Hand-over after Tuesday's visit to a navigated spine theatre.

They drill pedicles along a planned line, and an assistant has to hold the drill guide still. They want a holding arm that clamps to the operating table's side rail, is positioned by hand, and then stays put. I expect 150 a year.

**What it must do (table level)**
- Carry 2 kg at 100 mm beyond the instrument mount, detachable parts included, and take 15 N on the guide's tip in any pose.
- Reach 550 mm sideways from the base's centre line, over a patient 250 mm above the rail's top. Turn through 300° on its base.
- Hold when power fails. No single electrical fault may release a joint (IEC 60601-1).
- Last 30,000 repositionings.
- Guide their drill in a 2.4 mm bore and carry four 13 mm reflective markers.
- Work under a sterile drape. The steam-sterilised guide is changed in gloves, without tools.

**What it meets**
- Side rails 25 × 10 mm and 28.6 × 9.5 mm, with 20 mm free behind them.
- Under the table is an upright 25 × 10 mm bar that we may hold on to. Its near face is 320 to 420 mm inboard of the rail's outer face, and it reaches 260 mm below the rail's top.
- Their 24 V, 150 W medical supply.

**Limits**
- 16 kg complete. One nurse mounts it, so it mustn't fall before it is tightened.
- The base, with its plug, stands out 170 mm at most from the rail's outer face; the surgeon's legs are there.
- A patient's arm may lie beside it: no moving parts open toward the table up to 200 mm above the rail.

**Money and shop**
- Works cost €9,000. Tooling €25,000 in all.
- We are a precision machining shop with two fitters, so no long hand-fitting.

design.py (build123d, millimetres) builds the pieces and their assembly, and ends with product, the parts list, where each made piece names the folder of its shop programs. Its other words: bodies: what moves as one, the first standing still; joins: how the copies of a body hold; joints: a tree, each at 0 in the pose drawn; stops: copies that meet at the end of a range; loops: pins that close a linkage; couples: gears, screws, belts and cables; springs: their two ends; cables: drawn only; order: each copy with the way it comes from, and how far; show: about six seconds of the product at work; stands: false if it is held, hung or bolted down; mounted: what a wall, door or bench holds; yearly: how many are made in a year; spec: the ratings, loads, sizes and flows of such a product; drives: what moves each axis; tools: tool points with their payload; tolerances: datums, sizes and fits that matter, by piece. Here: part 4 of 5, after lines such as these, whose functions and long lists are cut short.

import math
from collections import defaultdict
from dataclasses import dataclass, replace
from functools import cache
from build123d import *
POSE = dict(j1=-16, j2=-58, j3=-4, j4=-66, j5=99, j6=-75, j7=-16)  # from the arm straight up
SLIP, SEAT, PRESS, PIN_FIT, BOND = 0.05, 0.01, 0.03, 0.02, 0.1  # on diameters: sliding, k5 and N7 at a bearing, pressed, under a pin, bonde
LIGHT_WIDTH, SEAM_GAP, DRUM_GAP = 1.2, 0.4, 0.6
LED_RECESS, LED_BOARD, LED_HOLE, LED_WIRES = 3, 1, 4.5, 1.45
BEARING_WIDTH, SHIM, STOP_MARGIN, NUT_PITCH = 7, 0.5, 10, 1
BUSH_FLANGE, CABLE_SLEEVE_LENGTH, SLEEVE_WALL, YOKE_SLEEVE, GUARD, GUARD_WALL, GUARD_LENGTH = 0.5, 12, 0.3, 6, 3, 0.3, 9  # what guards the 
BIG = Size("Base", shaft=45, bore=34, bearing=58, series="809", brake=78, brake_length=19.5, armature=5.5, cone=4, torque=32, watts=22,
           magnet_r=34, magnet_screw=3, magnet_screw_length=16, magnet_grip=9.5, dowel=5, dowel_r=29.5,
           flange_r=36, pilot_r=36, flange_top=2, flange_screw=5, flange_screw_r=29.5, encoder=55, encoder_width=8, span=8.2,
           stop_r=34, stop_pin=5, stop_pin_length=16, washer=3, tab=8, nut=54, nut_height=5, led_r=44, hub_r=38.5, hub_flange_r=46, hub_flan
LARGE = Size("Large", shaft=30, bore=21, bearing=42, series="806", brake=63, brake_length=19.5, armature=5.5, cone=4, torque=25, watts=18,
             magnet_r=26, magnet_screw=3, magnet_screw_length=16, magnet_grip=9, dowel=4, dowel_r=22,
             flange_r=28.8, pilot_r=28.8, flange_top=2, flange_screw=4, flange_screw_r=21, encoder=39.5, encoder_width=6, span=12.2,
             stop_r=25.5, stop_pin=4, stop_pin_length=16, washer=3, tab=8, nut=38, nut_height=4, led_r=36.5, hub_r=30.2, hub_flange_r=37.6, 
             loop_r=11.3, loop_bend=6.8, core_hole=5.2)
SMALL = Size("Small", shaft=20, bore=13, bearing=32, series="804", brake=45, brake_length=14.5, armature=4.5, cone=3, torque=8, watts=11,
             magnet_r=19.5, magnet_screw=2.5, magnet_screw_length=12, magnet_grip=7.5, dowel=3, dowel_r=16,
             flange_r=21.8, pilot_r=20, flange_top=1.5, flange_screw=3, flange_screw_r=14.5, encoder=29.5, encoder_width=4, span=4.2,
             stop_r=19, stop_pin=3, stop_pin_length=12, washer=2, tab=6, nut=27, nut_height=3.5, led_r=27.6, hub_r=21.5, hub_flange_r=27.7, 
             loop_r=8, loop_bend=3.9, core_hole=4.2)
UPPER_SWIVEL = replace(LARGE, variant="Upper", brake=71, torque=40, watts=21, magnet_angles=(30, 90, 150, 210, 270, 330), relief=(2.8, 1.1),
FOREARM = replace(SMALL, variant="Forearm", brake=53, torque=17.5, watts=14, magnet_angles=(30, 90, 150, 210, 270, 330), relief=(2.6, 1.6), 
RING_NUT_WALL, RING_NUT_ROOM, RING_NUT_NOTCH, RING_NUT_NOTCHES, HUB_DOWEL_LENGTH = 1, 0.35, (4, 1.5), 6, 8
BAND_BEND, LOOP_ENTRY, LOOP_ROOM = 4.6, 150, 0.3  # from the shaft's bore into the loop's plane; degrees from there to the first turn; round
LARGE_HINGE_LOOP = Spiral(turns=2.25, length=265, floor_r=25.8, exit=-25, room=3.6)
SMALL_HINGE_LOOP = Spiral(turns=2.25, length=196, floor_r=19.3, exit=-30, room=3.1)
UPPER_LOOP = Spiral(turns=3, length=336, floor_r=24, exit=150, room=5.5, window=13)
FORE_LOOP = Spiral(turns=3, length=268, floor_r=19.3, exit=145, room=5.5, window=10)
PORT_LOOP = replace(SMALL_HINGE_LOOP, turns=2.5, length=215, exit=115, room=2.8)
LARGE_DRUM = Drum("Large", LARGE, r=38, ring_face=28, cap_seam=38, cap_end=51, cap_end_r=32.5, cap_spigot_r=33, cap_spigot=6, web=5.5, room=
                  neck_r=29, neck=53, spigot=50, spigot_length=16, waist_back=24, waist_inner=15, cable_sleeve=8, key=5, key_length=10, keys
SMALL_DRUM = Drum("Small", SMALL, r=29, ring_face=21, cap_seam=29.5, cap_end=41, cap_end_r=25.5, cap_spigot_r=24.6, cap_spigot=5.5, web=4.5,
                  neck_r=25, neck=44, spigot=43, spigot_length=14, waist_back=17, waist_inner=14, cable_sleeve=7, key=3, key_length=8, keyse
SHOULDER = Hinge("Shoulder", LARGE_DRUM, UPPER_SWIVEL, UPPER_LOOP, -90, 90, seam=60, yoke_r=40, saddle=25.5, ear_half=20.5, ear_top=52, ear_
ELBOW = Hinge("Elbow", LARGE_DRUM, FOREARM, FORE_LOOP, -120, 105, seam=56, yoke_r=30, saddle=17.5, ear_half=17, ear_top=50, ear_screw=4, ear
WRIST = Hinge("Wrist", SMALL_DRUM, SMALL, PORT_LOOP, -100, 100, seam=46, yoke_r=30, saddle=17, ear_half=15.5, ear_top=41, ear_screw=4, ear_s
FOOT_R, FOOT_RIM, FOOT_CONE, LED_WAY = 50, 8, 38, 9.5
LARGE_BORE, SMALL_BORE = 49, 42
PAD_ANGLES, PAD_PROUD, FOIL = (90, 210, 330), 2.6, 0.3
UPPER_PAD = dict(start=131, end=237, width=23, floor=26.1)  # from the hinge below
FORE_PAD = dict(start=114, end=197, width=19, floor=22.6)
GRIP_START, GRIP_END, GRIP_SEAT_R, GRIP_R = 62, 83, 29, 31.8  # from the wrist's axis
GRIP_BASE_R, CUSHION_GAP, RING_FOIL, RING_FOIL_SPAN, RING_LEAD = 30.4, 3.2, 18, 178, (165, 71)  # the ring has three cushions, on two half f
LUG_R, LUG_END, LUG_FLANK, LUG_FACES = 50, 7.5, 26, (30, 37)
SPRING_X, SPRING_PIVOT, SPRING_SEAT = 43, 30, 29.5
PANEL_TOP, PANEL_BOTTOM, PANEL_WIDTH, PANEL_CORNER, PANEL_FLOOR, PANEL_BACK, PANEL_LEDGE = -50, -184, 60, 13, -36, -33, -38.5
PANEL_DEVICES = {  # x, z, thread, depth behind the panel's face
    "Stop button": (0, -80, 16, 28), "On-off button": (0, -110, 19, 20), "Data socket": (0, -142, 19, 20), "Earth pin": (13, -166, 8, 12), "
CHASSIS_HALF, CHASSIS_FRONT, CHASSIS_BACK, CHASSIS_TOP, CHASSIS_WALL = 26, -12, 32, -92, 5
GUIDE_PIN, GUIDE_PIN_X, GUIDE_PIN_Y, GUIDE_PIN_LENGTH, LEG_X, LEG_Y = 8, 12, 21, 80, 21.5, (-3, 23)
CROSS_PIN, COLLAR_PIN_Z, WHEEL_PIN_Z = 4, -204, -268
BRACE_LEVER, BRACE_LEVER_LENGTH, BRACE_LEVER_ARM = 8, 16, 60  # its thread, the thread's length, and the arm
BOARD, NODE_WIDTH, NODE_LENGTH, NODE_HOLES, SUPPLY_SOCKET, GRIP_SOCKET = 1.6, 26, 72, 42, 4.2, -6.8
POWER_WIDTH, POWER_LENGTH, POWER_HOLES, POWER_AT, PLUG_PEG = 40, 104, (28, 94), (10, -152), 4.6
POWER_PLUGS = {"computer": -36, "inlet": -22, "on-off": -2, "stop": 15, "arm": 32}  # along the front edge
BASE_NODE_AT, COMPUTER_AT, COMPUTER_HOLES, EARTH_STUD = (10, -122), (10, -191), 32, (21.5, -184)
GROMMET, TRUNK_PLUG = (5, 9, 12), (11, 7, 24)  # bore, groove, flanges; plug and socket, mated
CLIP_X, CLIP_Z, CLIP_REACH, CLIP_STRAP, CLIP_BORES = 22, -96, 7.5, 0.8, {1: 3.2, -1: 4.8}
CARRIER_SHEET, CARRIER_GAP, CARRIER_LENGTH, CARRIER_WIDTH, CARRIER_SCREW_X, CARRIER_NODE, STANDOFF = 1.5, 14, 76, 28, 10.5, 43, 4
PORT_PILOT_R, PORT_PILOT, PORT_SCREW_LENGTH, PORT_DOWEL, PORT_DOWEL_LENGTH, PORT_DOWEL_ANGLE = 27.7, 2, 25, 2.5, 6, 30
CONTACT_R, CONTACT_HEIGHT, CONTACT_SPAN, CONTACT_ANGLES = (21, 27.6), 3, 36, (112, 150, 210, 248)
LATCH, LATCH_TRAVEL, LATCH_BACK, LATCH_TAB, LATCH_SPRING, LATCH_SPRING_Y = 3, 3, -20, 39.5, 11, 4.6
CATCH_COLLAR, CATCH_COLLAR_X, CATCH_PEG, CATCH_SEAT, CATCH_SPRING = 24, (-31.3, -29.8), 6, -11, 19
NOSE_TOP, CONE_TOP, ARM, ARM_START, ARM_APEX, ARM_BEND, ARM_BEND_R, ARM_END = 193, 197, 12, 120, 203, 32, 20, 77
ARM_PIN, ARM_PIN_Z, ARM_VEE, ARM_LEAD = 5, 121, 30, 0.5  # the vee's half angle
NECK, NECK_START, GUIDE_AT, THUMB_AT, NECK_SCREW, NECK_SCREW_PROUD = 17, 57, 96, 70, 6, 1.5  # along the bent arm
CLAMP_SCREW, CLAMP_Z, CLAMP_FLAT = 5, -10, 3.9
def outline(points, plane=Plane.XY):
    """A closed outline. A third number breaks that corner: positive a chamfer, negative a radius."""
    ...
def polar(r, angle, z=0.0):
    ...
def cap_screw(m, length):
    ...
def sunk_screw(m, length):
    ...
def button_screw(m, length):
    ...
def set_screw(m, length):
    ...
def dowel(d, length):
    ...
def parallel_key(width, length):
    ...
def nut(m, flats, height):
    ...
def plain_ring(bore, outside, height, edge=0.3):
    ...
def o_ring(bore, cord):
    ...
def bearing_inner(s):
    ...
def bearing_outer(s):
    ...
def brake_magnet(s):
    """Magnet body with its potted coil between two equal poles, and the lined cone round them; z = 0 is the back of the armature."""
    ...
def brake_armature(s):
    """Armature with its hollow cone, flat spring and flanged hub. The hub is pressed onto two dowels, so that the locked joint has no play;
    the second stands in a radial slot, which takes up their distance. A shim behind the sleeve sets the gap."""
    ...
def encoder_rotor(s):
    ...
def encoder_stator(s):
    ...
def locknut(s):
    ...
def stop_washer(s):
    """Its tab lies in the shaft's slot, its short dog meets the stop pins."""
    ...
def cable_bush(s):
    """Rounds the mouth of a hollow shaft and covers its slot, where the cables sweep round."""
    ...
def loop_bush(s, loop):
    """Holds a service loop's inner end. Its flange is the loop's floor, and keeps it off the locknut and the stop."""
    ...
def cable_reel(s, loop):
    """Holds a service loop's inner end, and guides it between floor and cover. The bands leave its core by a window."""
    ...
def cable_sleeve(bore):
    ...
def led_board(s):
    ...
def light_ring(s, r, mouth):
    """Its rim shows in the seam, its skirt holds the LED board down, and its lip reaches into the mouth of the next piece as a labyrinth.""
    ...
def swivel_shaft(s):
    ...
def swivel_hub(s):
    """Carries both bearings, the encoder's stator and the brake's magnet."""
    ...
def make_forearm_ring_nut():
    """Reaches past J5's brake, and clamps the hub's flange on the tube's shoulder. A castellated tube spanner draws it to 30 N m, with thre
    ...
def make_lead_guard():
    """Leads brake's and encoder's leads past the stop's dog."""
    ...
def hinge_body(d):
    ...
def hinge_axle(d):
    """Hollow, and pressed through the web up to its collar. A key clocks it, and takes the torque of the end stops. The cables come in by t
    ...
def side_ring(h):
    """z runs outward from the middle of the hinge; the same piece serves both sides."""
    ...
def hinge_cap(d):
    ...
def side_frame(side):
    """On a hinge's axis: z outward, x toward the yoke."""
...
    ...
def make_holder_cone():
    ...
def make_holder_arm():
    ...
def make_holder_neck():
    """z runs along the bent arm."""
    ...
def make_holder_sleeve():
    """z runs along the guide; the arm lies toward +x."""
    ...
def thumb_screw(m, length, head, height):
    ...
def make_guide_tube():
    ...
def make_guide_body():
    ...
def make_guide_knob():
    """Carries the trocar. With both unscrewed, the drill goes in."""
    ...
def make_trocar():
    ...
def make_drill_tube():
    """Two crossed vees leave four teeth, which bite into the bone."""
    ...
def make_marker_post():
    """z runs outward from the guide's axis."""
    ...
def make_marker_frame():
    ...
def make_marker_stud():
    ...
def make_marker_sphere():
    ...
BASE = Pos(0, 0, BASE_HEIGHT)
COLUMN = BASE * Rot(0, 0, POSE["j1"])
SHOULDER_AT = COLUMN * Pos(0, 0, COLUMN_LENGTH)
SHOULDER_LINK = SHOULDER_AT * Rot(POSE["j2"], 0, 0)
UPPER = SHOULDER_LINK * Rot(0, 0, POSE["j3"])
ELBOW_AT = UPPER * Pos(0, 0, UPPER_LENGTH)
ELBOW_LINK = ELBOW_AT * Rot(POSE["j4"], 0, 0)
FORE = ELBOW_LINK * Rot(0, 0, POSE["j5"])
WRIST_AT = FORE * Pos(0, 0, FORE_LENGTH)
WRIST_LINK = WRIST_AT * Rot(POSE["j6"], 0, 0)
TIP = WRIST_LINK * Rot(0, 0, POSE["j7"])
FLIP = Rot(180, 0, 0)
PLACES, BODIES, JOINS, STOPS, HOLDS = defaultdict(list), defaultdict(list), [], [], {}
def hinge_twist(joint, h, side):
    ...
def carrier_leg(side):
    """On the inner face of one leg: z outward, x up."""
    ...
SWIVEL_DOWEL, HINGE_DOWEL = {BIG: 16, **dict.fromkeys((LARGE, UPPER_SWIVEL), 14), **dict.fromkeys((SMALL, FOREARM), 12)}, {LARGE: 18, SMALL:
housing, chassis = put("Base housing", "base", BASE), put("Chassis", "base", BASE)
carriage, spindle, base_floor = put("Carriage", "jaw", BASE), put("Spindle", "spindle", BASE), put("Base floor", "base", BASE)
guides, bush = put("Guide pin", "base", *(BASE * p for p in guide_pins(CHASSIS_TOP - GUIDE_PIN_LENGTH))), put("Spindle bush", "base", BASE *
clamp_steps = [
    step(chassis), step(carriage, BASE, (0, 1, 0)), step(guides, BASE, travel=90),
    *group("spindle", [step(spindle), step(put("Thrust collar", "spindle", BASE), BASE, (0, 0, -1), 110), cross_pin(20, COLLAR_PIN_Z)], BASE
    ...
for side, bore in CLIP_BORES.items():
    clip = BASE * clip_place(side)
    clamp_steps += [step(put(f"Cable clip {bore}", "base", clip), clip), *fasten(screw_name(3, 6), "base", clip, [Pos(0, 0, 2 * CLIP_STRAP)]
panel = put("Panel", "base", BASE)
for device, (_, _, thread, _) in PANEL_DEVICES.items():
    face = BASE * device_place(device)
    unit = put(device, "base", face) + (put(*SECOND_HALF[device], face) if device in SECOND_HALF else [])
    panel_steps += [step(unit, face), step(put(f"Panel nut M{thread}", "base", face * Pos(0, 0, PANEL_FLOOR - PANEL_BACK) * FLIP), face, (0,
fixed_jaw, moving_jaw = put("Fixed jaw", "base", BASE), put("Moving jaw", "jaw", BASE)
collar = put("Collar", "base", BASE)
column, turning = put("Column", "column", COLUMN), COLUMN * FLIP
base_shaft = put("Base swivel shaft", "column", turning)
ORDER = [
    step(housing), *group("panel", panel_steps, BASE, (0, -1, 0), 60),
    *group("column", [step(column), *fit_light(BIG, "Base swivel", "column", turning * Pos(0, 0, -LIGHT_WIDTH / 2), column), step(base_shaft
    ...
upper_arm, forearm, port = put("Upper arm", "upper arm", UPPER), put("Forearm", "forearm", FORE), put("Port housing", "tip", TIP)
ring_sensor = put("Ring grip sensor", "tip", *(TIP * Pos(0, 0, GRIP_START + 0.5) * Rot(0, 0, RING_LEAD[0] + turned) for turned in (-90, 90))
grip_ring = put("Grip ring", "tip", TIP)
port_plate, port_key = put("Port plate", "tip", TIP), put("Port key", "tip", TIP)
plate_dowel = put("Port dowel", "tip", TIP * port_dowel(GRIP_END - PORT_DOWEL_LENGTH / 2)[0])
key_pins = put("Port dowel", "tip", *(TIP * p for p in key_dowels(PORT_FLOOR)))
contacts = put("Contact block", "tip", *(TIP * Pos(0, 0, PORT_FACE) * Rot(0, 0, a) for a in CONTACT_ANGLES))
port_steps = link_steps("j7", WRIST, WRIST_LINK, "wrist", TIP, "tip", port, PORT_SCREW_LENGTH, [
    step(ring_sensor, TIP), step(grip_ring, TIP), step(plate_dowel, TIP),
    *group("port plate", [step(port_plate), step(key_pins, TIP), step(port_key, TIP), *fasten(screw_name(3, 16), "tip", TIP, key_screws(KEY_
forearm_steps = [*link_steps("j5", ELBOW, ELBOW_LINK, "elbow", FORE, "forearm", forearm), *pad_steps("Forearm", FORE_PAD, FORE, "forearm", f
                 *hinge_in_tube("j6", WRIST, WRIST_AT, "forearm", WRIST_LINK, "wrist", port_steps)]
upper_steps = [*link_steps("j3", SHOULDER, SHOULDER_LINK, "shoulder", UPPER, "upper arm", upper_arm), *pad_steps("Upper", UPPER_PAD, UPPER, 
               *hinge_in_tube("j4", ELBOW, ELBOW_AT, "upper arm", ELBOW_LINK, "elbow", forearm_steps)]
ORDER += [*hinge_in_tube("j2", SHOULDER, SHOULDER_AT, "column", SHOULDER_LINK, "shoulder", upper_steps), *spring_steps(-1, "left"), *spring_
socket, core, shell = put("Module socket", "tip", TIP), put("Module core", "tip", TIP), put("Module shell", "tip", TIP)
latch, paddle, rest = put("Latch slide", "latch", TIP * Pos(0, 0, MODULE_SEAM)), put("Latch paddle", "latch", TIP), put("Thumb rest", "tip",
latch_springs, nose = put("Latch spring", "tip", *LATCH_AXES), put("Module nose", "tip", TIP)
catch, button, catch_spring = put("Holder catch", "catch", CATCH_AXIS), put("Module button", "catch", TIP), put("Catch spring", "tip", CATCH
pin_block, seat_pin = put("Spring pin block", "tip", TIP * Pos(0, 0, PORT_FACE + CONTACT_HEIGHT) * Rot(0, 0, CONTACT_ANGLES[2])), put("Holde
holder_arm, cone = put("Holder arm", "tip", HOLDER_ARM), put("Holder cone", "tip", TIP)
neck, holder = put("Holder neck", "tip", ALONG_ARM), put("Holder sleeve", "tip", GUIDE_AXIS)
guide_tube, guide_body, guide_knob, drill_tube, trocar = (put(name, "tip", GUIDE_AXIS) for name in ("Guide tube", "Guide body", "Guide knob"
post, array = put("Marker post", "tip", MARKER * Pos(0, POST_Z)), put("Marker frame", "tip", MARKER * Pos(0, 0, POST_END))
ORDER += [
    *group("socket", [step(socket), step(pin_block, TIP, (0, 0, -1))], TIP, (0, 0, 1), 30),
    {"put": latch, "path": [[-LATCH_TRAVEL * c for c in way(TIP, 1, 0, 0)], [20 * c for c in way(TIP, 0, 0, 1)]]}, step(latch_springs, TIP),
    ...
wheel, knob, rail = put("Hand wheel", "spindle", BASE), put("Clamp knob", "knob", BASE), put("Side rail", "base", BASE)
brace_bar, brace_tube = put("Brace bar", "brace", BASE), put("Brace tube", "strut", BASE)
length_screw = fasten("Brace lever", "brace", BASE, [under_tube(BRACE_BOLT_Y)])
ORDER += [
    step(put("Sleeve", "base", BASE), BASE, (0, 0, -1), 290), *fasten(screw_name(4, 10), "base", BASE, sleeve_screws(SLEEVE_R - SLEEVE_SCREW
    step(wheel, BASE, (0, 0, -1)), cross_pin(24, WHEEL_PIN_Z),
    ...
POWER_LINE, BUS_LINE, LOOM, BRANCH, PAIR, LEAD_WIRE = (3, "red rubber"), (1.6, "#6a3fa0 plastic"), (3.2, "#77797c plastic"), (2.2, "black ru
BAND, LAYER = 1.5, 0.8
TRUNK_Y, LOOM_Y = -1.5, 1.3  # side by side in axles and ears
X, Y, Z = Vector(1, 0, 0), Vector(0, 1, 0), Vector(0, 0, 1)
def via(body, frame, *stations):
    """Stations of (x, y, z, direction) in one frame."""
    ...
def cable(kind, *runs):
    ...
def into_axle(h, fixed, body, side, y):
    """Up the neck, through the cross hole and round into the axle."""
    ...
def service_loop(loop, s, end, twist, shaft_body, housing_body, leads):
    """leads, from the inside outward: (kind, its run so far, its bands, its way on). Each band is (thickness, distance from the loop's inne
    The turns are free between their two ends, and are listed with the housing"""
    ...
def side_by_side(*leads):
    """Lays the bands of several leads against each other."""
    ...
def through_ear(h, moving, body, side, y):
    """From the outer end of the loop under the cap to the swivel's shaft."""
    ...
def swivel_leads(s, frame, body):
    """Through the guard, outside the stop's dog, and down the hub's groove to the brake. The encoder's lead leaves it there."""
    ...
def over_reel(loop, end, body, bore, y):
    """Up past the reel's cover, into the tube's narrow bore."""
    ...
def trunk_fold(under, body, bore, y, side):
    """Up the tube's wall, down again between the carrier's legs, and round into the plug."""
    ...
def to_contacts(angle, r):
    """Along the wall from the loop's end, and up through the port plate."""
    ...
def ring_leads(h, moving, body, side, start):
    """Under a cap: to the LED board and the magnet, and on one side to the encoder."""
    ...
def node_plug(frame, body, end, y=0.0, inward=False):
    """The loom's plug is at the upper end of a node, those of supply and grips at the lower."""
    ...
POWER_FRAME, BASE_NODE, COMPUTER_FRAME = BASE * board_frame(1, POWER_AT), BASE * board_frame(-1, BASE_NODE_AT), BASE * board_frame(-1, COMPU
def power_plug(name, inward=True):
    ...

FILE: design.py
def terminal(device, side, rise=0.0):
    """At the back of a panel device, leaving sideways."""
    x, z, thread, depth = PANEL_DEVICES[device]
    return via("base", BASE, (x + side * thread / 2, PANEL_FLOOR + depth - 3, z + rise, side * X))


def in_clip(side, across=0.0):
    return via("base", BASE * clip_place(side), *((CLIP_REACH + across, -side * along, CLIP_BORES[side] / 2 + CLIP_STRAP, -side * Y) for along in (-3.2, 3.2)))


def slack(side, r):
    """One turn under J1: it takes up the twist, and lets the chassis be drawn out."""
    start = 90 - 80 * side
    return via("base", BASE, *((*polar(r, start + side * 90 * k, -BIG.shaft_end - 17 + 2.5 * k), Vector(*polar(1, start + side * 90 * (k + 1), 0.05))) for k in range(5)))


def panel_lead(kind, device, side, x, turn_at, end):
    """From a panel device to the chassis, with a loop that lets the chassis be drawn out."""
    z = PANEL_DEVICES[device][1]
    down = math.copysign(1, turn_at - z)
    cable(kind, terminal(device, side), via("base", BASE, (side * x, -27, z + 12 * down, down * Z), (side * x, -27, turn_at, down * Z), (side * (x + 9), -17, turn_at, -down * Z)), end)


power_run = [*power_plug("arm", False), *via("base", BASE, (22, -22, POWER_AT[1] + POWER_PLUGS["arm"] + 8, Z - X)), *in_clip(1), *slack(1, 22), *via("base", BASE, (3, -1.6, -BIG.shaft_end + 12, Z))]
bus_run = [*via("base", COMPUTER_FRAME, (6, -16, 4, -Y)), *via("base", BASE, (-33, -16, -170, Z), (-30, -16, -150, Z)), *in_clip(-1, 1.3), *slack(-1, 26), *via("base", BASE, (-3, -1.6, -BIG.shaft_end + 12, Z))]
CHAIN = (("j2", "j3", SHOULDER, SHOULDER_AT, "column", SHOULDER_LINK, "shoulder", UPPER, "upper arm", COLUMN, None, 0),
         ("j4", "j5", ELBOW, ELBOW_AT, "upper arm", ELBOW_LINK, "elbow", FORE, "forearm", UPPER, UPPER_PAD, LARGE_BORE),
         ("j6", "j7", WRIST, WRIST_AT, "forearm", WRIST_LINK, "wrist", TIP, "tip", FORE, FORE_PAD, SMALL_BORE))
TRUNK, PLUG_Y = {-1: POWER_LINE, 1: BUS_LINE}, (CARRIER_GAP - TRUNK_PLUG[1]) / 2


def to_trunk_plug(under, body, side):
    return via(body, under, (side * 1.7, PLUG_Y, -CARRIER_LENGTH, Z))


for run, side in ((power_run, -1), (bus_run, 1)):
    cable(TRUNK[side], run, to_trunk_plug(SHOULDER_AT * Pos(0, 0, -LARGE_DRUM.neck_end), "column", side))
for (joint, swivel, h, fixed, fixed_body, moving, moving_body, beyond, beyond_body, tube, pad, bore), following in zip(CHAIN, (*CHAIN[1:], None)):
    d, s, under = h.drum, h.swivel, fixed * Pos(0, 0, -h.drum.neck_end)
    nodes = {side: under * carrier_leg(side) * Pos(0, 0, STANDOFF) for side in (1, -1)}
    low, ears = -CARRIER_NODE - NODE_LENGTH / 2, {(side, y): through_ear(h, moving, moving_body, side, y) for side in (1, -1) for y in (TRUNK_Y, LOOM_Y)}
    for leg, node in nodes.items():
        cable(BRANCH, via(fixed_body, under, (-leg * 4.3, PLUG_Y, -CARRIER_LENGTH, -Z), (-leg * 5, 2 + leg * 7, low - 6, leg * Y)), node_plug(node, fixed_body, -1, SUPPLY_SOCKET, True))
    for side in (-1, 1):  # each side has the loom of one node, and the power line or the bus; the power line ends at the wrist's nodes
        loom = [*node_plug(nodes[-side], fixed_body, 1), *via(fixed_body, fixed, (0, -side * 13.5, -d.neck_end + 1, Z + 0.4 * side * Y)), *into_axle(h, fixed, fixed_body, side, LOOM_Y)]
        trunk = [*via(fixed_body, under, (side * 1.7, PLUG_Y, TRUNK_PLUG[2] - CARRIER_LENGTH, Z), *((0.4 + side * 1.2, 0, z, Z) for z in (-5, 3))), *into_axle(h, fixed, fixed_body, side, TRUNK_Y)]
        leads = [(LOOM, loom, (BAND, BAND), ears[side, LOOM_Y][:1])]
        if following or side > 0:
            leads.append((TRUNK[side], trunk, (BAND if side < 0 else LAYER,), ears[side, TRUNK_Y][:1]))
        service_loop(d.loop, d.size, moving * side_frame(side) * Pos(0, 0, d.axle_end), hinge_twist(joint, h, side), fixed_body, moving_body, side_by_side(*leads))
        ring_leads(h, moving, moving_body, side, ears[side, LOOM_Y][:1])
    cable(PAIR, ears[1, LOOM_Y][1:2], via(moving_body, moving, (s.led_circle, 0, h.face - LED_RECESS, Z)))
    seam = beyond * Pos(0, 0, h.seam)
    end, guard = seam * Pos(0, 0, s.shaft_end), swivel_leads(s, seam, beyond_body)
    cable(BRANCH, guard)
    if following:  # the loom's seven cores stand in one layer; outside it the power line lies over the bus
        next_h, next_fixed, next_bore = following[2], following[3], following[-1]
        next_under = next_fixed * Pos(0, 0, -next_h.drum.neck_end)
        onward = {side: [*over_reel(h.swivel_loop, end, beyond_body, next_bore, y), *trunk_fold(next_under, beyond_body, next_bore, y, side), *to_trunk_plug(next_under, beyond_body, side)]
                  for side, y in ((-1, -1.5), (1, -4.5))}
        leads = [(LOOM, ears[1, LOOM_Y], [(LAYER, 0, 0)], guard[:1]), (POWER_LINE, ears[-1, TRUNK_Y], [(BAND, LAYER, 1)], onward[-1]), (BUS_LINE, ears[1, TRUNK_Y], [(LAYER, LAYER, -1.7)], onward[1])]
    else:
        wall = PORT_LOOP.floor_r + LOOP_ROOM + BAND + LAYER / 2
        leads = side_by_side((LOOM, ears[1, LOOM_Y], (BAND,), guard[:1]), (BUS_LINE, ears[1, TRUNK_Y], (LAYER,), to_contacts(130, wall)), (LOOM, [], (LAYER,), to_contacts(230, wall + LAYER)))
    service_loop(h.swivel_loop, s, end, POSE[swivel], moving_body, beyond_body, leads)
    for angle in PAD_ANGLES if pad else ():  # down the tube's wall, long enough to be plugged in before the hinge goes in
        leg = 1 if angle == 90 else -1
        cable(PAIR, via(fixed_body, tube * pad_plane(pad, angle).location, (pad_lead(pad), 0, 0, -Z), (pad_lead(pad) - 3, 0, bore / 2 - 1 - pad["floor"], -X)),
              via(fixed_body, under, (*polar(bore / 2 - 1, angle, low - 2), -Z)), node_plug(nodes[leg], fixed_body, -1, GRIP_SOCKET, True))
cable(PAIR, via("tip", TIP * ring_lead()[0], (0, 0, 0, -Z), (0, 0, SMALL.tube_r - GRIP_SEAT_R + 1, -Z)), via("tip", TIP, (-SMALL.guard_r - GUARD / 2, 0, WRIST.seam + SMALL.guard_top - GUARD_LENGTH, Z)))

# in the base
cable(LOOM, node_plug(BASE_NODE, "base", 1), slack(-1, 33)[1:])
cable(BRANCH, slack(-1, 33)[-1:], swivel_leads(BIG, BASE * FLIP, "base"))

cable(PAIR, node_plug(BASE_NODE, "base", 1, 6), via("base", BASE, (-33, -10, -78, -Y), (-31, -21, -98, -Z), (-23, -19, -112, X)), in_clip(-1, -1.3), slack(-1, 17), via("base", BASE, (0, 6, -BIG.shaft_end + 12, Z)),
      via("column", COLUMN, (8, 2, 0, Z), (BIG.bore / 2 + 1, 0, LED_WAY - 1.2, X), (BIG.flange_r - 0.5, 0, LED_WAY - 1.2, X), (BIG.led_circle, 0, LIGHT_WIDTH / 2 + LED_RECESS, -Z)))
cable(BUS_LINE, via("base", COMPUTER_FRAME, (COMPUTER_HOLES / 2 - 4, -8, 4, X)), node_plug(BASE_NODE, "base", -1, SUPPLY_SOCKET - 2, True))
cable(BRANCH, power_plug("arm", False), via("base", BASE, (16, -22, -126, -X), (-24, -22, -128, -X - 0.3 * Z), (-36, -12, -160, -Z), (-35, 2, -172, Y)), node_plug(BASE_NODE, "base", -1, SUPPLY_SOCKET + 2, True))
cable(POWER_LINE, terminal("Power inlet", -1), via("base", BASE, (-24, -25, -176, -Z), (-14, -24, -203, X), (12, -24, -203, X), (24, -23, POWER_AT[1] + POWER_PLUGS["inlet"] - 6, Z + X)), power_plug("inlet"))
panel_lead(POWER_LINE, "On-off button", 1, 21, -190, power_plug("on-off"))
panel_lead(POWER_LINE, "Stop button", 1, 24, -180, power_plug("stop"))
panel_lead(LOOM, "Data socket", -1, 22, -96, [*via("base", BASE, (-31, -20, -180, -Z)), *via("base", COMPUTER_FRAME, (0, -16, 4, Y))])
panel_lead((2.4, "#7fb028 plastic"), "Earth pin", 1, 26, -120, via("base", BASE, (EARTH_STUD[0], CHASSIS_FRONT - 3, EARTH_STUD[1], Y)))
cable(BRANCH, power_plug("computer", False), via("base", BASE, (20, -22, -197, -X), (-22, -20, -197, -X)), via("base", COMPUTER_FRAME, (-8, -16, 4, Y)))
cable((6, "black rubber"), via("base", BASE * device_place("Power inlet"), (0, -34, 31, -Y), (0, -70, 33, -Y), (0, -118, 40, -Y)))

# ================================================================ the pieces of each size
@cache
def make_cable_clip_3_2():
    return cable_clip(CLIP_BORES[1])


@cache
def make_cable_clip_4_8():
    return cable_clip(CLIP_BORES[-1])


@cache
def make_stop_button():
    return panel_device("Stop button", [(14, 0), (14, 5, 1), (9, 5), (9, 10), (5, 10), (5, -4), (0, -4)])


@cache
def make_on_off_button():
    return panel_device("On-off button", [(12.5, 0), (12.5, 2, 1), (8.5, 2), (8.5, 1.2), (7.5, 1.2), (7.5, 2.2, 0.4), (0, 2.2)])


@cache
def make_data_socket():
    return panel_device("Data socket", [(13, 0), (13, 3, 1), (10, 3), (10, 1), (7, 1), (7, -8), (0, -8)])


@cache
def make_earth_pin():
    return panel_device("Earth pin", [(7, 0), (7, 2.5, 0.6), (5, 2.5), (5, 1), (3, 1), (3, 7, 0.8), (0, 7)])


@cache
def make_power_inlet():
    return panel_device("Power inlet", [(8, 0), (8, 3, 0.6), (4, 3), (4, -6), (0, -6)])


@cache
def make_base_swivel_shaft():
    return swivel_shaft(BIG)


@cache
def make_base_led_board():
    return led_board(BIG)


@cache
def make_base_swivel_light_ring():
    return light_ring(BIG, FOOT_R, BIG.hub_flange_r)


@cache
def make_base_brake_armature():
    return brake_armature(BIG)


@cache
def make_base_brake_magnet():
    return brake_magnet(BIG)


@cache
def make_base_swivel_hub():
    return swivel_hub(BIG)


@cache
def make_base_swivel_bearing_inner_ring():
    return bearing_inner(BIG)


@cache
def make_base_swivel_bearing_outer_ring():
    return bearing_outer(BIG)


@cache
def make_base_encoder_rotor():
    return encoder_rotor(BIG)


@cache
def make_base_encoder_stator():
    return encoder_stator(BIG)


@cache
def make_base_stop_washer():
    return stop_washer(BIG)


@cache
def make_base_shim():
    return plain_ring(BIG.shaft + 0.1, BIG.sleeve, SHIM, 0)


@cache
def make_base_locknut():
    return locknut(BIG)


@cache
def make_base_cable_bush():
    return cable_bush(BIG)


@cache
def make_large_hinge_body():
    return hinge_body(LARGE_DRUM)


@cache
def make_large_hinge_axle():
    return hinge_axle(LARGE_DRUM)


@cache
def make_large_brake_armature():
    return brake_armature(LARGE)


@cache
def make_large_brake_magnet():
    return brake_magnet(LARGE)


@cache
def make_shoulder_side_ring():
    return side_ring(SHOULDER)


@cache
def make_large_hinge_bearing_inner_ring():
    return bearing_inner(LARGE)


@cache
def make_large_hinge_bearing_outer_ring():
    return bearing_outer(LARGE)


@cache
def make_large_led_board():
    return led_board(LARGE)


@cache
def make_large_hinge_light_ring():
    return light_ring(LARGE, LARGE_DRUM.r, LARGE_DRUM.room)


@cache
def make_large_encoder_rotor():
    return encoder_rotor(LARGE)


@cache
def make_large_encoder_stator():
    return encoder_stator(LARGE)


@cache
def make_large_locknut():
    return locknut(LARGE)


@cache
def make_large_cable_bush():
    return loop_bush(LARGE, LARGE_HINGE_LOOP)


@cache
def make_large_cable_reel():
    return cable_reel(LARGE, UPPER_LOOP)


@cache
def make_large_spacer():
    return plain_ring(LARGE.shaft + 0.1, LARGE.sleeve - 0.2, LARGE.encoder_width)


@cache
def make_large_stop_washer():
    return stop_washer(LARGE)


@cache
def make_standoff():
    return plain_ring(2.5, 4.2, STANDOFF, 0)


@cache
def make_ring_grip_sensor():
    """One half; the two meet over the hole for their lead."""
    inner, outer = GRIP_SEAT_R + BOND / 2, GRIP_SEAT_R + FOIL
    with BuildPart() as part:
        revolve(outline([(inner, 0), (outer, 0), (outer, RING_FOIL), (inner, RING_FOIL)], Plane.XZ.rotated((0, 0, -RING_FOIL_SPAN / 2))), Axis.Z, RING_FOIL_SPAN)
    return part.part


@cache
def make_large_swivel_shaft():
    return swivel_shaft(LARGE)


@cache
def make_shoulder_yoke():
    return yoke(SHOULDER)


@cache
def make_upper_swivel_hub():
    return swivel_hub(UPPER_SWIVEL)


@cache
def make_upper_brake_armature():
    return brake_armature(UPPER_SWIVEL)


@cache
def make_upper_brake_magnet():
    return brake_magnet(UPPER_SWIVEL)


@cache
def make_large_swivel_bearing_inner_ring():
    return bearing_inner(LARGE)


@cache
def make_large_swivel_bearing_outer_ring():
    return bearing_outer(LARGE)


@cache
def make_large_shim():
    return plain_ring(LARGE.shaft + 0.1, LARGE.sleeve, SHIM, 0)


@cache
def make_large_swivel_light_ring():
    return light_ring(LARGE, SHOULDER.yoke_r, UPPER_SWIVEL.hub_flange_r)


@cache
def make_upper_grip_sensor():
    return grip_foil(UPPER_PAD)


@cache
def make_upper_grip_pad():
    return grip_pad(UPPER_PAD, LARGE_DRUM.neck_r)


@cache
def make_elbow_side_ring():
    return side_ring(ELBOW)


@cache
def make_large_cap_seal():
    return o_ring(round(2 * LARGE_DRUM.cap_spigot_r), 1)


@cache
def make_large_hinge_cap():
    return hinge_cap(LARGE_DRUM)


@cache
def make_lower_pivot_bush():
    return pivot_bush(SPRING_SEAT)


@cache
def make_upper_pivot_bush():
    return pivot_bush(LUG_FACES[1])


@cache
def make_small_swivel_shaft():
    return swivel_shaft(SMALL)


@cache
def make_elbow_yoke():
    return yoke(ELBOW)


@cache
def make_small_brake_armature():
    return brake_armature(SMALL)


@cache
def make_small_brake_magnet():
    return brake_magnet(SMALL)


@cache
def make_small_swivel_hub():
    return swivel_hub(SMALL)


@cache
def make_small_swivel_bearing_inner_ring():
    return bearing_inner(SMALL)


@cache
def make_small_swivel_bearing_outer_ring():
    return bearing_outer(SMALL)


@cache
def make_small_encoder_rotor():
    return encoder_rotor(SMALL)


@cache
def make_small_encoder_stator():
    return encoder_stator(SMALL)


@cache
def make_small_stop_washer():
    return stop_washer(SMALL)


@cache
def make_small_shim():
    return plain_ring(SMALL.shaft + 0.1, SMALL.sleeve, SHIM, 0)


@cache
def make_small_locknut():
    return locknut(SMALL)


@cache
def make_small_cable_bush():
    return loop_bush(SMALL, SMALL_HINGE_LOOP)


@cache
def make_small_cable_reel():
    return cable_reel(SMALL, FORE_LOOP)


@cache
def make_forearm_brake_armature():
    return brake_armature(FOREARM)


@cache
def make_forearm_brake_magnet():
    return brake_magnet(FOREARM)


@cache
def make_forearm_swivel_hub():
    return swivel_hub(FOREARM)


@cache
def make_small_led_board():
    return led_board(SMALL)


@cache
def make_small_swivel_light_ring():
    return light_ring(SMALL, ELBOW.yoke_r, SMALL.hub_flange_r)


@cache
def make_forearm_grip_sensor():
    return grip_foil(FORE_PAD)


@cache
def make_forearm_grip_pad():
    return grip_pad(FORE_PAD, SMALL_DRUM.neck_r)


@cache
def make_small_hinge_body():
    return hinge_body(SMALL_DRUM)


@cache
def make_small_hinge_axle():
    return hinge_axle(SMALL_DRUM)


@cache
def make_wrist_side_ring():
    return side_ring(WRIST)


@cache
def make_small_hinge_bearing_inner_ring():
    return bearing_inner(SMALL)


@cache
def make_small_hinge_bearing_outer_ring():
    return bearing_outer(SMALL)


@cache
def make_small_hinge_light_ring():
    return light_ring(SMALL, SMALL_DRUM.r, SMALL_DRUM.room)


@cache
def make_small_spacer():
    return plain_ring(SMALL.shaft + 0.1, SMALL.sleeve - 0.2, SMALL.encoder_width)


@cache
def make_wrist_yoke():
    return yoke(WRIST)


@cache
def make_small_cap_seal():
    return o_ring(round(2 * SMALL_DRUM.cap_spigot_r), 1)


@cache
def make_small_hinge_cap():
    return hinge_cap(SMALL_DRUM)


@cache
def make_contact_block():
    return contact_block(CONTACT_HEIGHT, pads=True)


@cache
def make_latch_spring():
    return plain_ring(3.8, 5, LATCH_SPRING, 0)


@cache
def make_spring_pin_block():
    return contact_block(2, pads=False)


@cache
def make_guide_clamp_screw():
    return thumb_screw(CLAMP_SCREW, 10, 16, 10)


@cache
def make_brace_hand_screw():
    return thumb_screw(5, 12, 24, 10)


@cache
def make_brace_lever():
    """Its arm lies flat under the brace's tube."""
    with BuildPart() as part:
        add(thumb_screw(BRACE_LEVER, BRACE_LEVER_LENGTH, 20, 10))
        with BuildSketch(Plane.XY.offset(2)):
            with Locations((0, BRACE_LEVER_ARM / 2)):
                SlotOverall(BRACE_LEVER_ARM, 12, rotation=90)
        extrude(amount=7)
    return part.part


@cache
def make_catch_spring():
    return plain_ring(CATCH_SPRING - 2.4, CATCH_SPRING, CATCH_SEAT - CATCH_COLLAR_X[1], 0)


if __name__ == "__main__":
    assembly = Compound(children=[
        *[place * make_base_housing() for place in PLACES["Base housing"]],  # Base housing
        *[place * make_chassis() for place in PLACES["Chassis"]],  # Chassis
        *[place * make_carriage() for place in PLACES["Carriage"]],  # Carriage
        *[place * make_spindle() for place in PLACES["Spindle"]],  # Spindle
        *[place * make_base_floor() for place in PLACES["Base floor"]],  # Base floor
        *[place * dowel(GUIDE_PIN, GUIDE_PIN_LENGTH) for place in PLACES["Guide pin"]],  # Guide pin
        *[place * make_spindle_bush() for place in PLACES["Spindle bush"]],  # Spindle bush
        *[place * make_thrust_collar() for place in PLACES["Thrust collar"]],  # Thrust collar
        *[place * dowel(CROSS_PIN, 20) for place in PLACES["Cross pin 4x20"]],  # Cross pin 4x20
        *[place * cap_screw(4, 16) for place in PLACES["Screw M4x16"]],  # Screw M4x16
        *[place * make_power_board() for place in PLACES["Power board"]],  # Power board
        *[place * cap_screw(2.5, 5) for place in PLACES["Screw M2.5x5"]],  # Screw M2.5x5
        *[place * make_computer() for place in PLACES["Computer"]],  # Computer
        *[place * make_joint_node() for place in PLACES["Joint node"]],  # Joint node
        *[place * cap_screw(3, 5) for place in PLACES["Earth screw"]],  # Earth screw
        *[place * make_cable_clip_3_2() for place in PLACES["Cable clip 3.2"]],  # Cable clip 3.2
        *[place * cap_screw(3, 6) for place in PLACES["Screw M3x6"]],  # Screw M3x6
        *[place * make_cable_clip_4_8() for place in PLACES["Cable clip 4.8"]],  # Cable clip 4.8
        *[place * make_panel() for place in PLACES["Panel"]],  # Panel
        *[place * make_stop_button() for place in PLACES["Stop button"]],  # Stop button
        *[place * make_stop_mushroom() for place in PLACES["Stop mushroom"]],  # Stop mushroom
        *[place * nut(16, 19, 2.5) for place in PLACES["Panel nut M16"]],  # Panel nut M16
        *[place * make_on_off_button() for place in PLACES["On-off button"]],  # On-off button
        *[place * nut(19, 22, 2.5) for place in PLACES["Panel nut M19"]],  # Panel nut M19
        *[place * make_data_socket() for place in PLACES["Data socket"]],  # Data socket
        *[place * make_earth_pin() for place in PLACES["Earth pin"]],  # Earth pin
        *[place * nut(8, 11, 2.5) for place in PLACES["Panel nut M8"]],  # Panel nut M8
        *[place * make_power_inlet() for place in PLACES["Power inlet"]],  # Power inlet
        *[place * make_power_plug() for place in PLACES["Power plug"]],  # Power plug
        *[place * nut(12, 15, 2.5) for place in PLACES["Panel nut M12"]],  # Panel nut M12
        *[place * make_fixed_jaw() for place in PLACES["Fixed jaw"]],  # Fixed jaw
        *[place * make_moving_jaw() for place in PLACES["Moving jaw"]],  # Moving jaw
        *[place * sunk_screw(4, 12) for place in PLACES["Sunk screw M4x12"]],  # Sunk screw M4x12
        *[place * cap_screw(6, 16) for place in PLACES["Screw M6x16"]],  # Screw M6x16
        *[place * cap_screw(8, 25) for place in PLACES["Screw M8x25"]],  # Screw M8x25
        *[place * make_column() for place in PLACES["Column"]],  # Column
        *[place * make_base_swivel_shaft() for place in PLACES["Base swivel shaft"]],  # Base swivel shaft
        *[place * make_collar() for place in PLACES["Collar"]],  # Collar
        *[place * make_base_led_board() for place in PLACES["Base LED board"]],  # Base LED board
        *[place * make_base_swivel_light_ring() for place in PLACES["Base swivel light ring"]],  # Base swivel light ring
        *[place * cap_screw(5, 12) for place in PLACES["Screw M5x12"]],  # Screw M5x12
        *[place * dowel(BIG.dowel, SWIVEL_DOWEL[BIG]) for place in PLACES["Base swivel dowel"]],  # Base swivel dowel
        *[place * make_base_brake_armature() for place in PLACES["Base brake armature"]],  # Base brake armature
        *[place * make_base_brake_magnet() for place in PLACES["Base brake magnet"]],  # Base brake magnet
        *[place * make_base_swivel_hub() for place in PLACES["Base swivel hub"]],  # Base swivel hub
        *[place * make_base_swivel_bearing_inner_ring() for place in PLACES["Base swivel bearing inner ring"]],  # Base swivel bearing inner ring
        *[place * make_base_swivel_bearing_outer_ring() for place in PLACES["Base swivel bearing outer ring"]],  # Base swivel bearing outer ring
        *[place * dowel(BIG.stop_pin, BIG.stop_pin_length) for place in PLACES["Base stop pin"]],  # Base stop pin
        *[place * cap_screw(3, 16) for place in PLACES["Screw M3x16"]],  # Screw M3x16
        *[place * cap_screw(3, 16) for place in PLACES["Strong screw M3x16"]],  # Strong screw M3x16
        *[place * make_lead_guard() for place in PLACES["Lead guard"]],  # Lead guard
        *[place * make_base_encoder_rotor() for place in PLACES["Base encoder rotor"]],  # Base encoder rotor
        *[place * make_base_encoder_stator() for place in PLACES["Base encoder stator"]],  # Base encoder stator
        *[place * make_base_stop_washer() for place in PLACES["Base stop washer"]],  # Base stop washer
        *[place * make_base_shim() for place in PLACES["Base shim"]],  # Base shim
        *[place * make_base_locknut() for place in PLACES["Base locknut"]],  # Base locknut
        *[place * make_base_cable_bush() for place in PLACES["Base cable bush"]],  # Base cable bush
        *[place * sunk_screw(4, 8) for place in PLACES["Sunk screw M4x8"]],  # Sunk screw M4x8
        *[place * set_screw(3, 3) for place in PLACES["Set screw M3x3"]],  # Set screw M3x3
        *[place * make_large_hinge_body() for place in PLACES["Large hinge body"]],  # Large hinge body
        *[place * make_large_hinge_axle() for place in PLACES["Large hinge axle"]],  # Large hinge axle
        *[place * parallel_key(LARGE_DRUM.key, LARGE_DRUM.key_length) for place in PLACES["Large axle key"]],  # Large axle key
        *[place * dowel(LARGE.dowel, HINGE_DOWEL[LARGE]) for place in PLACES["Large hinge dowel"]],  # Large hinge dowel
        *[place * cable_sleeve(8) for place in PLACES["Cable sleeve 8"]],  # Cable sleeve 8
        *[place * cable_sleeve(7) for place in PLACES["Cable sleeve 7"]],  # Cable sleeve 7
        *[place * make_large_brake_armature() for place in PLACES["Large brake armature"]],  # Large brake armature
        *[place * make_large_brake_magnet() for place in PLACES["Large brake magnet"]],  # Large brake magnet
        *[place * make_shoulder_side_ring() for place in PLACES["Shoulder side ring"]],  # Shoulder side ring
        *[place * make_large_hinge_bearing_inner_ring() for place in PLACES["Large hinge bearing inner ring"]],  # Large hinge bearing inner ring
        *[place * make_large_hinge_bearing_outer_ring() for place in PLACES["Large hinge bearing outer ring"]],  # Large hinge bearing outer ring
        *[place * make_large_led_board() for place in PLACES["Large LED board"]],  # Large LED board
        *[place * make_large_hinge_light_ring() for place in PLACES["Large hinge light ring"]],  # Large hinge light ring
        *[place * make_large_encoder_rotor() for place in PLACES["Large encoder rotor"]],  # Large encoder rotor
        *[place * make_large_encoder_stator() for place in PLACES["Large encoder stator"]],  # Large encoder stator
        *[place * make_large_locknut() for place in PLACES["Large locknut"]],  # Large locknut
        *[place * make_large_cable_bush() for place in PLACES["Large cable bush"]],  # Large cable bush
        *[place * make_large_cable_reel() for place in PLACES["Large cable reel"]],  # Large cable reel
        *[place * dowel(LARGE.stop_pin, LARGE.stop_pin_length) for place in PLACES["Large stop pin"]],  # Large stop pin
        *[place * make_large_spacer() for place in PLACES["Large spacer"]],  # Large spacer
        *[place * make_large_stop_washer() for place in PLACES["Large stop washer"]],  # Large stop washer
        *[place * make_node_carrier() for place in PLACES["Node carrier"]],  # Node carrier
        *[place * make_grommet() for place in PLACES["Grommet"]],  # Grommet
        *[place * make_standoff() for place in PLACES["Standoff"]],  # Standoff
        *[place * make_trunk_plug() for place in PLACES["Trunk plug"]],  # Trunk plug
        *[place * sunk_screw(3, 8) for place in PLACES["Sunk screw M3x8"]],  # Sunk screw M3x8
        *[place * make_upper_arm() for place in PLACES["Upper arm"]],  # Upper arm
        *[place * make_forearm() for place in PLACES["Forearm"]],  # Forearm
        *[place * make_port_housing() for place in PLACES["Port housing"]],  # Port housing
        *[place * make_ring_grip_sensor() for place in PLACES["Ring grip sensor"]],  # Ring grip sensor
        *[place * make_grip_ring() for place in PLACES["Grip ring"]],  # Grip ring
        *[place * make_port_plate() for place in PLACES["Port plate"]],  # Port plate
        *[place * make_port_key() for place in PLACES["Port key"]],  # Port key
        *[place * dowel(PORT_DOWEL, PORT_DOWEL_LENGTH) for place in PLACES["Port dowel"]],  # Port dowel
        *[place * make_large_swivel_shaft() for place in PLACES["Large swivel shaft"]],  # Large swivel shaft
        *[place * make_shoulder_yoke() for place in PLACES["Shoulder yoke"]],  # Shoulder yoke
        *[place * dowel(LARGE.dowel, SWIVEL_DOWEL[LARGE]) for place in PLACES["Large swivel dowel"]],  # Large swivel dowel
        *[place * make_upper_brake_armature() for place in PLACES["Upper brake armature"]],  # Upper brake armature
        *[place * make_upper_brake_magnet() for place in PLACES["Upper brake magnet"]],  # Upper brake magnet
        *[place * make_upper_swivel_hub() for place in PLACES["Upper swivel hub"]],  # Upper swivel hub
        *[place * make_large_swivel_bearing_inner_ring() for place in PLACES["Large swivel bearing inner ring"]],  # Large swivel bearing inner ring
        *[place * make_large_swivel_bearing_outer_ring() for place in PLACES["Large swivel bearing outer ring"]],  # Large swivel bearing outer ring
        *[place * make_large_shim() for place in PLACES["Large shim"]],  # Large shim
        *[place * make_large_swivel_light_ring() for place in PLACES["Large swivel light ring"]],  # Large swivel light ring
        *[place * cable_sleeve(6) for place in PLACES["Cable sleeve 6"]],  # Cable sleeve 6
        *[place * cap_screw(4, 10) for place in PLACES["Screw M4x10"]],  # Screw M4x10
        *[place * cap_screw(4, 10) for place in PLACES["Strong screw M4x10"]],  # Strong screw M4x10
        *[place * cap_screw(5, 16) for place in PLACES["Screw M5x16"]],  # Screw M5x16
        *[place * dowel_sleeve(5) for place in PLACES["Dowel sleeve M5"]],  # Dowel sleeve M5
        *[place * dowel_sleeve(4) for place in PLACES["Dowel sleeve M4"]],  # Dowel sleeve M4
        *[place * make_upper_grip_sensor() for place in PLACES["Upper grip sensor"]],  # Upper grip sensor
        *[place * make_upper_grip_pad() for place in PLACES["Upper grip pad"]],  # Upper grip pad
        *[place * make_elbow_side_ring() for place in PLACES["Elbow side ring"]],  # Elbow side ring
        *[place * make_large_cap_seal() for place in PLACES["Large cap seal"]],  # Large cap seal
        *[place * make_large_hinge_cap() for place in PLACES["Large hinge cap"]],  # Large hinge cap
        *[place * make_gas_spring_body() for place in PLACES["Gas spring body"]],  # Gas spring body

        *[place * make_gas_spring_rod() for place in PLACES["Gas spring rod"]],  # Gas spring rod
        *[place * make_gas_spring_eye() for place in PLACES["Gas spring eye"]],  # Gas spring eye
        *[place * make_lower_pivot_bush() for place in PLACES["Lower pivot bush"]],  # Lower pivot bush
        *[place * make_upper_pivot_bush() for place in PLACES["Upper pivot bush"]],  # Upper pivot bush
        *[place * button_screw(5, 25) for place in PLACES["Lower pivot screw"]],  # Lower pivot screw
        *[place * button_screw(5, 16) for place in PLACES["Upper pivot screw"]],  # Upper pivot screw
        *[place * make_small_swivel_shaft() for place in PLACES["Small swivel shaft"]],  # Small swivel shaft
        *[place * make_elbow_yoke() for place in PLACES["Elbow yoke"]],  # Elbow yoke
        *[place * dowel(SMALL.dowel, SWIVEL_DOWEL[SMALL]) for place in PLACES["Small swivel dowel"]],  # Small swivel dowel
        *[place * make_small_brake_armature() for place in PLACES["Small brake armature"]],  # Small brake armature
        *[place * make_small_brake_magnet() for place in PLACES["Small brake magnet"]],  # Small brake magnet
        *[place * make_small_swivel_hub() for place in PLACES["Small swivel hub"]],  # Small swivel hub
        *[place * make_small_swivel_bearing_inner_ring() for place in PLACES["Small swivel bearing inner ring"]],  # Small swivel bearing inner ring
        *[place * make_small_swivel_bearing_outer_ring() for place in PLACES["Small swivel bearing outer ring"]],  # Small swivel bearing outer ring
        *[place * dowel(SMALL.stop_pin, SMALL.stop_pin_length) for place in PLACES["Small stop pin"]],  # Small stop pin
        *[place * cap_screw(2.5, 12) for place in PLACES["Screw M2.5x12"]],  # Screw M2.5x12
        *[place * cap_screw(2.5, 12) for place in PLACES["Strong screw M2.5x12"]],  # Strong screw M2.5x12
        *[place * cap_screw(2.5, 25) for place in PLACES["Screw M2.5x25"]],  # Screw M2.5x25
        *[place * make_small_encoder_rotor() for place in PLACES["Small encoder rotor"]],  # Small encoder rotor
        *[place * make_small_encoder_stator() for place in PLACES["Small encoder stator"]],  # Small encoder stator
        *[place * make_small_stop_washer() for place in PLACES["Small stop washer"]],  # Small stop washer
        *[place * make_small_shim() for place in PLACES["Small shim"]],  # Small shim
        *[place * make_small_locknut() for place in PLACES["Small locknut"]],  # Small locknut
        *[place * make_small_cable_bush() for place in PLACES["Small cable bush"]],  # Small cable bush
        *[place * make_small_cable_reel() for place in PLACES["Small cable reel"]],  # Small cable reel
        *[place * make_forearm_brake_armature() for place in PLACES["Forearm brake armature"]],  # Forearm brake armature
        *[place * make_forearm_brake_magnet() for place in PLACES["Forearm brake magnet"]],  # Forearm brake magnet
        *[place * make_forearm_swivel_hub() for place in PLACES["Forearm swivel hub"]],  # Forearm swivel hub
        *[place * dowel(FOREARM.dowel, HUB_DOWEL_LENGTH) for place in PLACES["Forearm hub dowel"]],  # Forearm hub dowel
        *[place * make_forearm_ring_nut() for place in PLACES["Forearm ring nut"]],  # Forearm ring nut
        *[place * cap_screw(2.5, 8) for place in PLACES["Screw M2.5x8"]],  # Screw M2.5x8
        *[place * make_small_led_board() for place in PLACES["Small LED board"]],  # Small LED board
        *[place * make_small_swivel_light_ring() for place in PLACES["Small swivel light ring"]],  # Small swivel light ring
        *[place * cap_screw(3, 10) for place in PLACES["Strong screw M3x10"]],  # Strong screw M3x10
        *[place * make_forearm_grip_sensor() for place in PLACES["Forearm grip sensor"]],  # Forearm grip sensor
        *[place * make_forearm_grip_pad() for place in PLACES["Forearm grip pad"]],  # Forearm grip pad
        *[place * make_small_hinge_body() for place in PLACES["Small hinge body"]],  # Small hinge body
        *[place * make_small_hinge_axle() for place in PLACES["Small hinge axle"]],  # Small hinge axle
        *[place * parallel_key(SMALL_DRUM.key, SMALL_DRUM.key_length) for place in PLACES["Small axle key"]],  # Small axle key
        *[place * dowel(SMALL.dowel, HINGE_DOWEL[SMALL]) for place in PLACES["Small hinge dowel"]],  # Small hinge dowel
        *[place * make_wrist_side_ring() for place in PLACES["Wrist side ring"]],  # Wrist side ring
        *[place * make_small_hinge_bearing_inner_ring() for place in PLACES["Small hinge bearing inner ring"]],  # Small hinge bearing inner ring
        *[place * make_small_hinge_bearing_outer_ring() for place in PLACES["Small hinge bearing outer ring"]],  # Small hinge bearing outer ring
        *[place * make_small_hinge_light_ring() for place in PLACES["Small hinge light ring"]],  # Small hinge light ring
        *[place * make_small_spacer() for place in PLACES["Small spacer"]],  # Small spacer
        *[place * cap_screw(4, 12) for place in PLACES["Screw M4x12"]],  # Screw M4x12
        *[place * make_wrist_yoke() for place in PLACES["Wrist yoke"]],  # Wrist yoke
        *[place * make_small_cap_seal() for place in PLACES["Small cap seal"]],  # Small cap seal
        *[place * make_small_hinge_cap() for place in PLACES["Small hinge cap"]],  # Small hinge cap
        *[place * make_contact_block() for place in PLACES["Contact block"]],  # Contact block
        *[place * make_module_socket() for place in PLACES["Module socket"]],  # Module socket
        *[place * make_module_core() for place in PLACES["Module core"]],  # Module core
        *[place * make_module_shell() for place in PLACES["Module shell"]],  # Module shell
        *[place * make_latch_slide() for place in PLACES["Latch slide"]],  # Latch slide
        *[place * make_latch_paddle() for place in PLACES["Latch paddle"]],  # Latch paddle
        *[place * make_latch_spring() for place in PLACES["Latch spring"]],  # Latch spring
        *[place * make_module_button() for place in PLACES["Module button"]],  # Module button
        *[place * make_holder_catch() for place in PLACES["Holder catch"]],  # Holder catch
        *[place * make_catch_spring() for place in PLACES["Catch spring"]],  # Catch spring
        *[place * dowel(ARM_PIN, 2 * ARM) for place in PLACES["Holder pin"]],  # Holder pin
        *[place * make_thumb_rest() for place in PLACES["Thumb rest"]],  # Thumb rest
        *[place * make_module_nose() for place in PLACES["Module nose"]],  # Module nose
        *[place * make_spring_pin_block() for place in PLACES["Spring pin block"]],  # Spring pin block
        *[place * make_holder_arm() for place in PLACES["Holder arm"]],  # Holder arm
        *[place * make_holder_cone() for place in PLACES["Holder cone"]],  # Holder cone
        *[place * make_holder_neck() for place in PLACES["Holder neck"]],  # Holder neck
        *[place * make_holder_sleeve() for place in PLACES["Holder sleeve"]],  # Holder sleeve
        *[place * make_guide_tube() for place in PLACES["Guide tube"]],  # Guide tube
        *[place * make_guide_body() for place in PLACES["Guide body"]],  # Guide body
        *[place * make_guide_knob() for place in PLACES["Guide knob"]],  # Guide knob
        *[place * make_drill_tube() for place in PLACES["Drill tube"]],  # Drill tube
        *[place * make_trocar() for place in PLACES["Trocar"]],  # Trocar
        *[place * make_marker_post() for place in PLACES["Marker post"]],  # Marker post
        *[place * make_marker_frame() for place in PLACES["Marker frame"]],  # Marker frame
        *[place * sunk_screw(NECK_SCREW, 12) for place in PLACES["Neck screw"]],  # Neck screw
        *[place * make_marker_stud() for place in PLACES["Marker stud"]],  # Marker stud
        *[place * make_marker_sphere() for place in PLACES["Marker sphere"]],  # Marker sphere
        *[place * make_guide_clamp_screw() for place in PLACES["Guide clamp screw"]],  # Guide clamp screw
        *[place * make_hand_wheel() for place in PLACES["Hand wheel"]],  # Hand wheel
        *[place * make_clamp_knob() for place in PLACES["Clamp knob"]],  # Clamp knob
        *[place * make_side_rail() for place in PLACES["Side rail"]],  # Side rail
        *[place * make_brace_tube() for place in PLACES["Brace tube"]],  # Brace tube
        *[place * make_brace_claw() for place in PLACES["Brace claw"]],  # Brace claw
        *[place * make_brace_hand_screw() for place in PLACES["Brace hand screw"]],  # Brace hand screw
        *[place * make_brace_lever() for place in PLACES["Brace lever"]],  # Brace lever
        *[place * make_sleeve() for place in PLACES["Sleeve"]],  # Sleeve
        *[place * dowel(CROSS_PIN, 24) for place in PLACES["Cross pin 4x24"]],  # Cross pin 4x24
        *[place * make_brace_bar() for place in PLACES["Brace bar"]],  # Brace bar
        *[place * make_shield() for place in PLACES["Shield"]],  # Shield
    ])


# ================================================================ product
def made(name, material, finish, **more):
    return {name: {"folder": name.lower().replace(" ", "_").replace("-", "_"), "material": material, "finish": finish, **more}}


def thread(male, d, pitch, start, end):
    return {"male": male, "d": d, "pitch": pitch, "from": list(start), "to": list(end)}


def axial(male, d, pitch, z0, z1):
    return {"threads": [thread(male, d, pitch, (0, 0, z0), (0, 0, z1))]}


def bought(name, what, finish=None, material=None, grams=None, **more):
    return {name: {"bought": what, **{k: v for k, v in (("finish", finish), ("material", material), ("grams", grams)) if v}, **more}}


def hard_pin(name, d, length):
    return bought(name, f"hardened dowel pin ISO 8734, {d} m6 x {length}", "steel", "bearing steel 100Cr6")


STRONG_ALUMINIUM, SHAFT_STEEL = "aluminium 7075-T6", "alloy steel 42CrMo4"  # the steel is bought quenched and tempered
ALUMINIUM, STAINLESS, TURNED_STAINLESS = "aluminium 6061-T6", "stainless steel 304", "stainless steel 303"
WHITE, STEEL, BLACK = "#e6edf3 paint", "stainless steel", "#26282b plastic"
PIECES = {}
for name in ("Base housing", "Column", "Upper arm", "Port housing", "Module socket", *(f"{d.name} hinge {p}" for d in (LARGE_DRUM, SMALL_DRUM) for p in ("body", "cap")),
             *(f"{h.name} {p}" for h in (SHOULDER, ELBOW, WRIST) for p in ("side ring", "yoke"))):
    PIECES |= made(name, STRONG_ALUMINIUM if name == "Shoulder side ring" else ALUMINIUM, WHITE)
for name in ("Chassis", "Base floor", *(f"{s.brake_name} swivel hub" for s in (BIG, UPPER_SWIVEL, SMALL, FOREARM)), "Large spacer", "Small spacer", "Brace claw"):
    PIECES |= made(name, ALUMINIUM, "aluminium")
for name in ("Fixed jaw", "Moving jaw"):
    PIECES |= made(name, STRONG_ALUMINIUM, "#8c8e92 anodised aluminium")
for name in ("Brace bar", "Thrust collar", "Port plate", "Port key", "Lower pivot bush", "Upper pivot bush", "Holder catch"):
    PIECES |= made(name, TURNED_STAINLESS, STEEL)
for s in (BIG, LARGE, SMALL):
    PIECES |= made(f"{s.name} swivel shaft", SHAFT_STEEL, "blackened steel", **axial(True, s.shaft, NUT_PITCH, s.shaft_end, s.hub_end + SHIM))
    PIECES |= made(f"{s.name} stop washer", "wear steel 450 HB", "blackened steel") | made(f"{s.name} cable bush", "PC", BLACK)
for d in (LARGE_DRUM, SMALL_DRUM):
    PIECES |= made(f"{d.name} hinge axle", SHAFT_STEEL, "blackened steel", threads=[thread(True, d.size.shaft, NUT_PITCH, (0, 0, end * d.axle_end), (0, 0, end * (d.washer_seat - 2))) for end in (1, -1)])
for name in ("Brace tube", "Latch slide", "Holder neck", "Holder sleeve", "Guide tube", "Drill tube", "Marker post", "Holder cone"):
    PIECES |= made(name, STAINLESS, STEEL)
for name in ("Base swivel", "Large swivel", "Small swivel", "Large hinge", "Small hinge"):
    PIECES |= made(f"{name} light ring", "PC", "#3550e0 plastic")
for name in ("Power board", "Joint node", *(f"{s.name} LED board" for s in (BIG, LARGE, SMALL))):
    PIECES |= made(name, "FR4", "green plastic")
for name in ("Upper grip pad", "Forearm grip pad", "Grip ring"):
    PIECES |= made(name, "silicone", "black rubber")
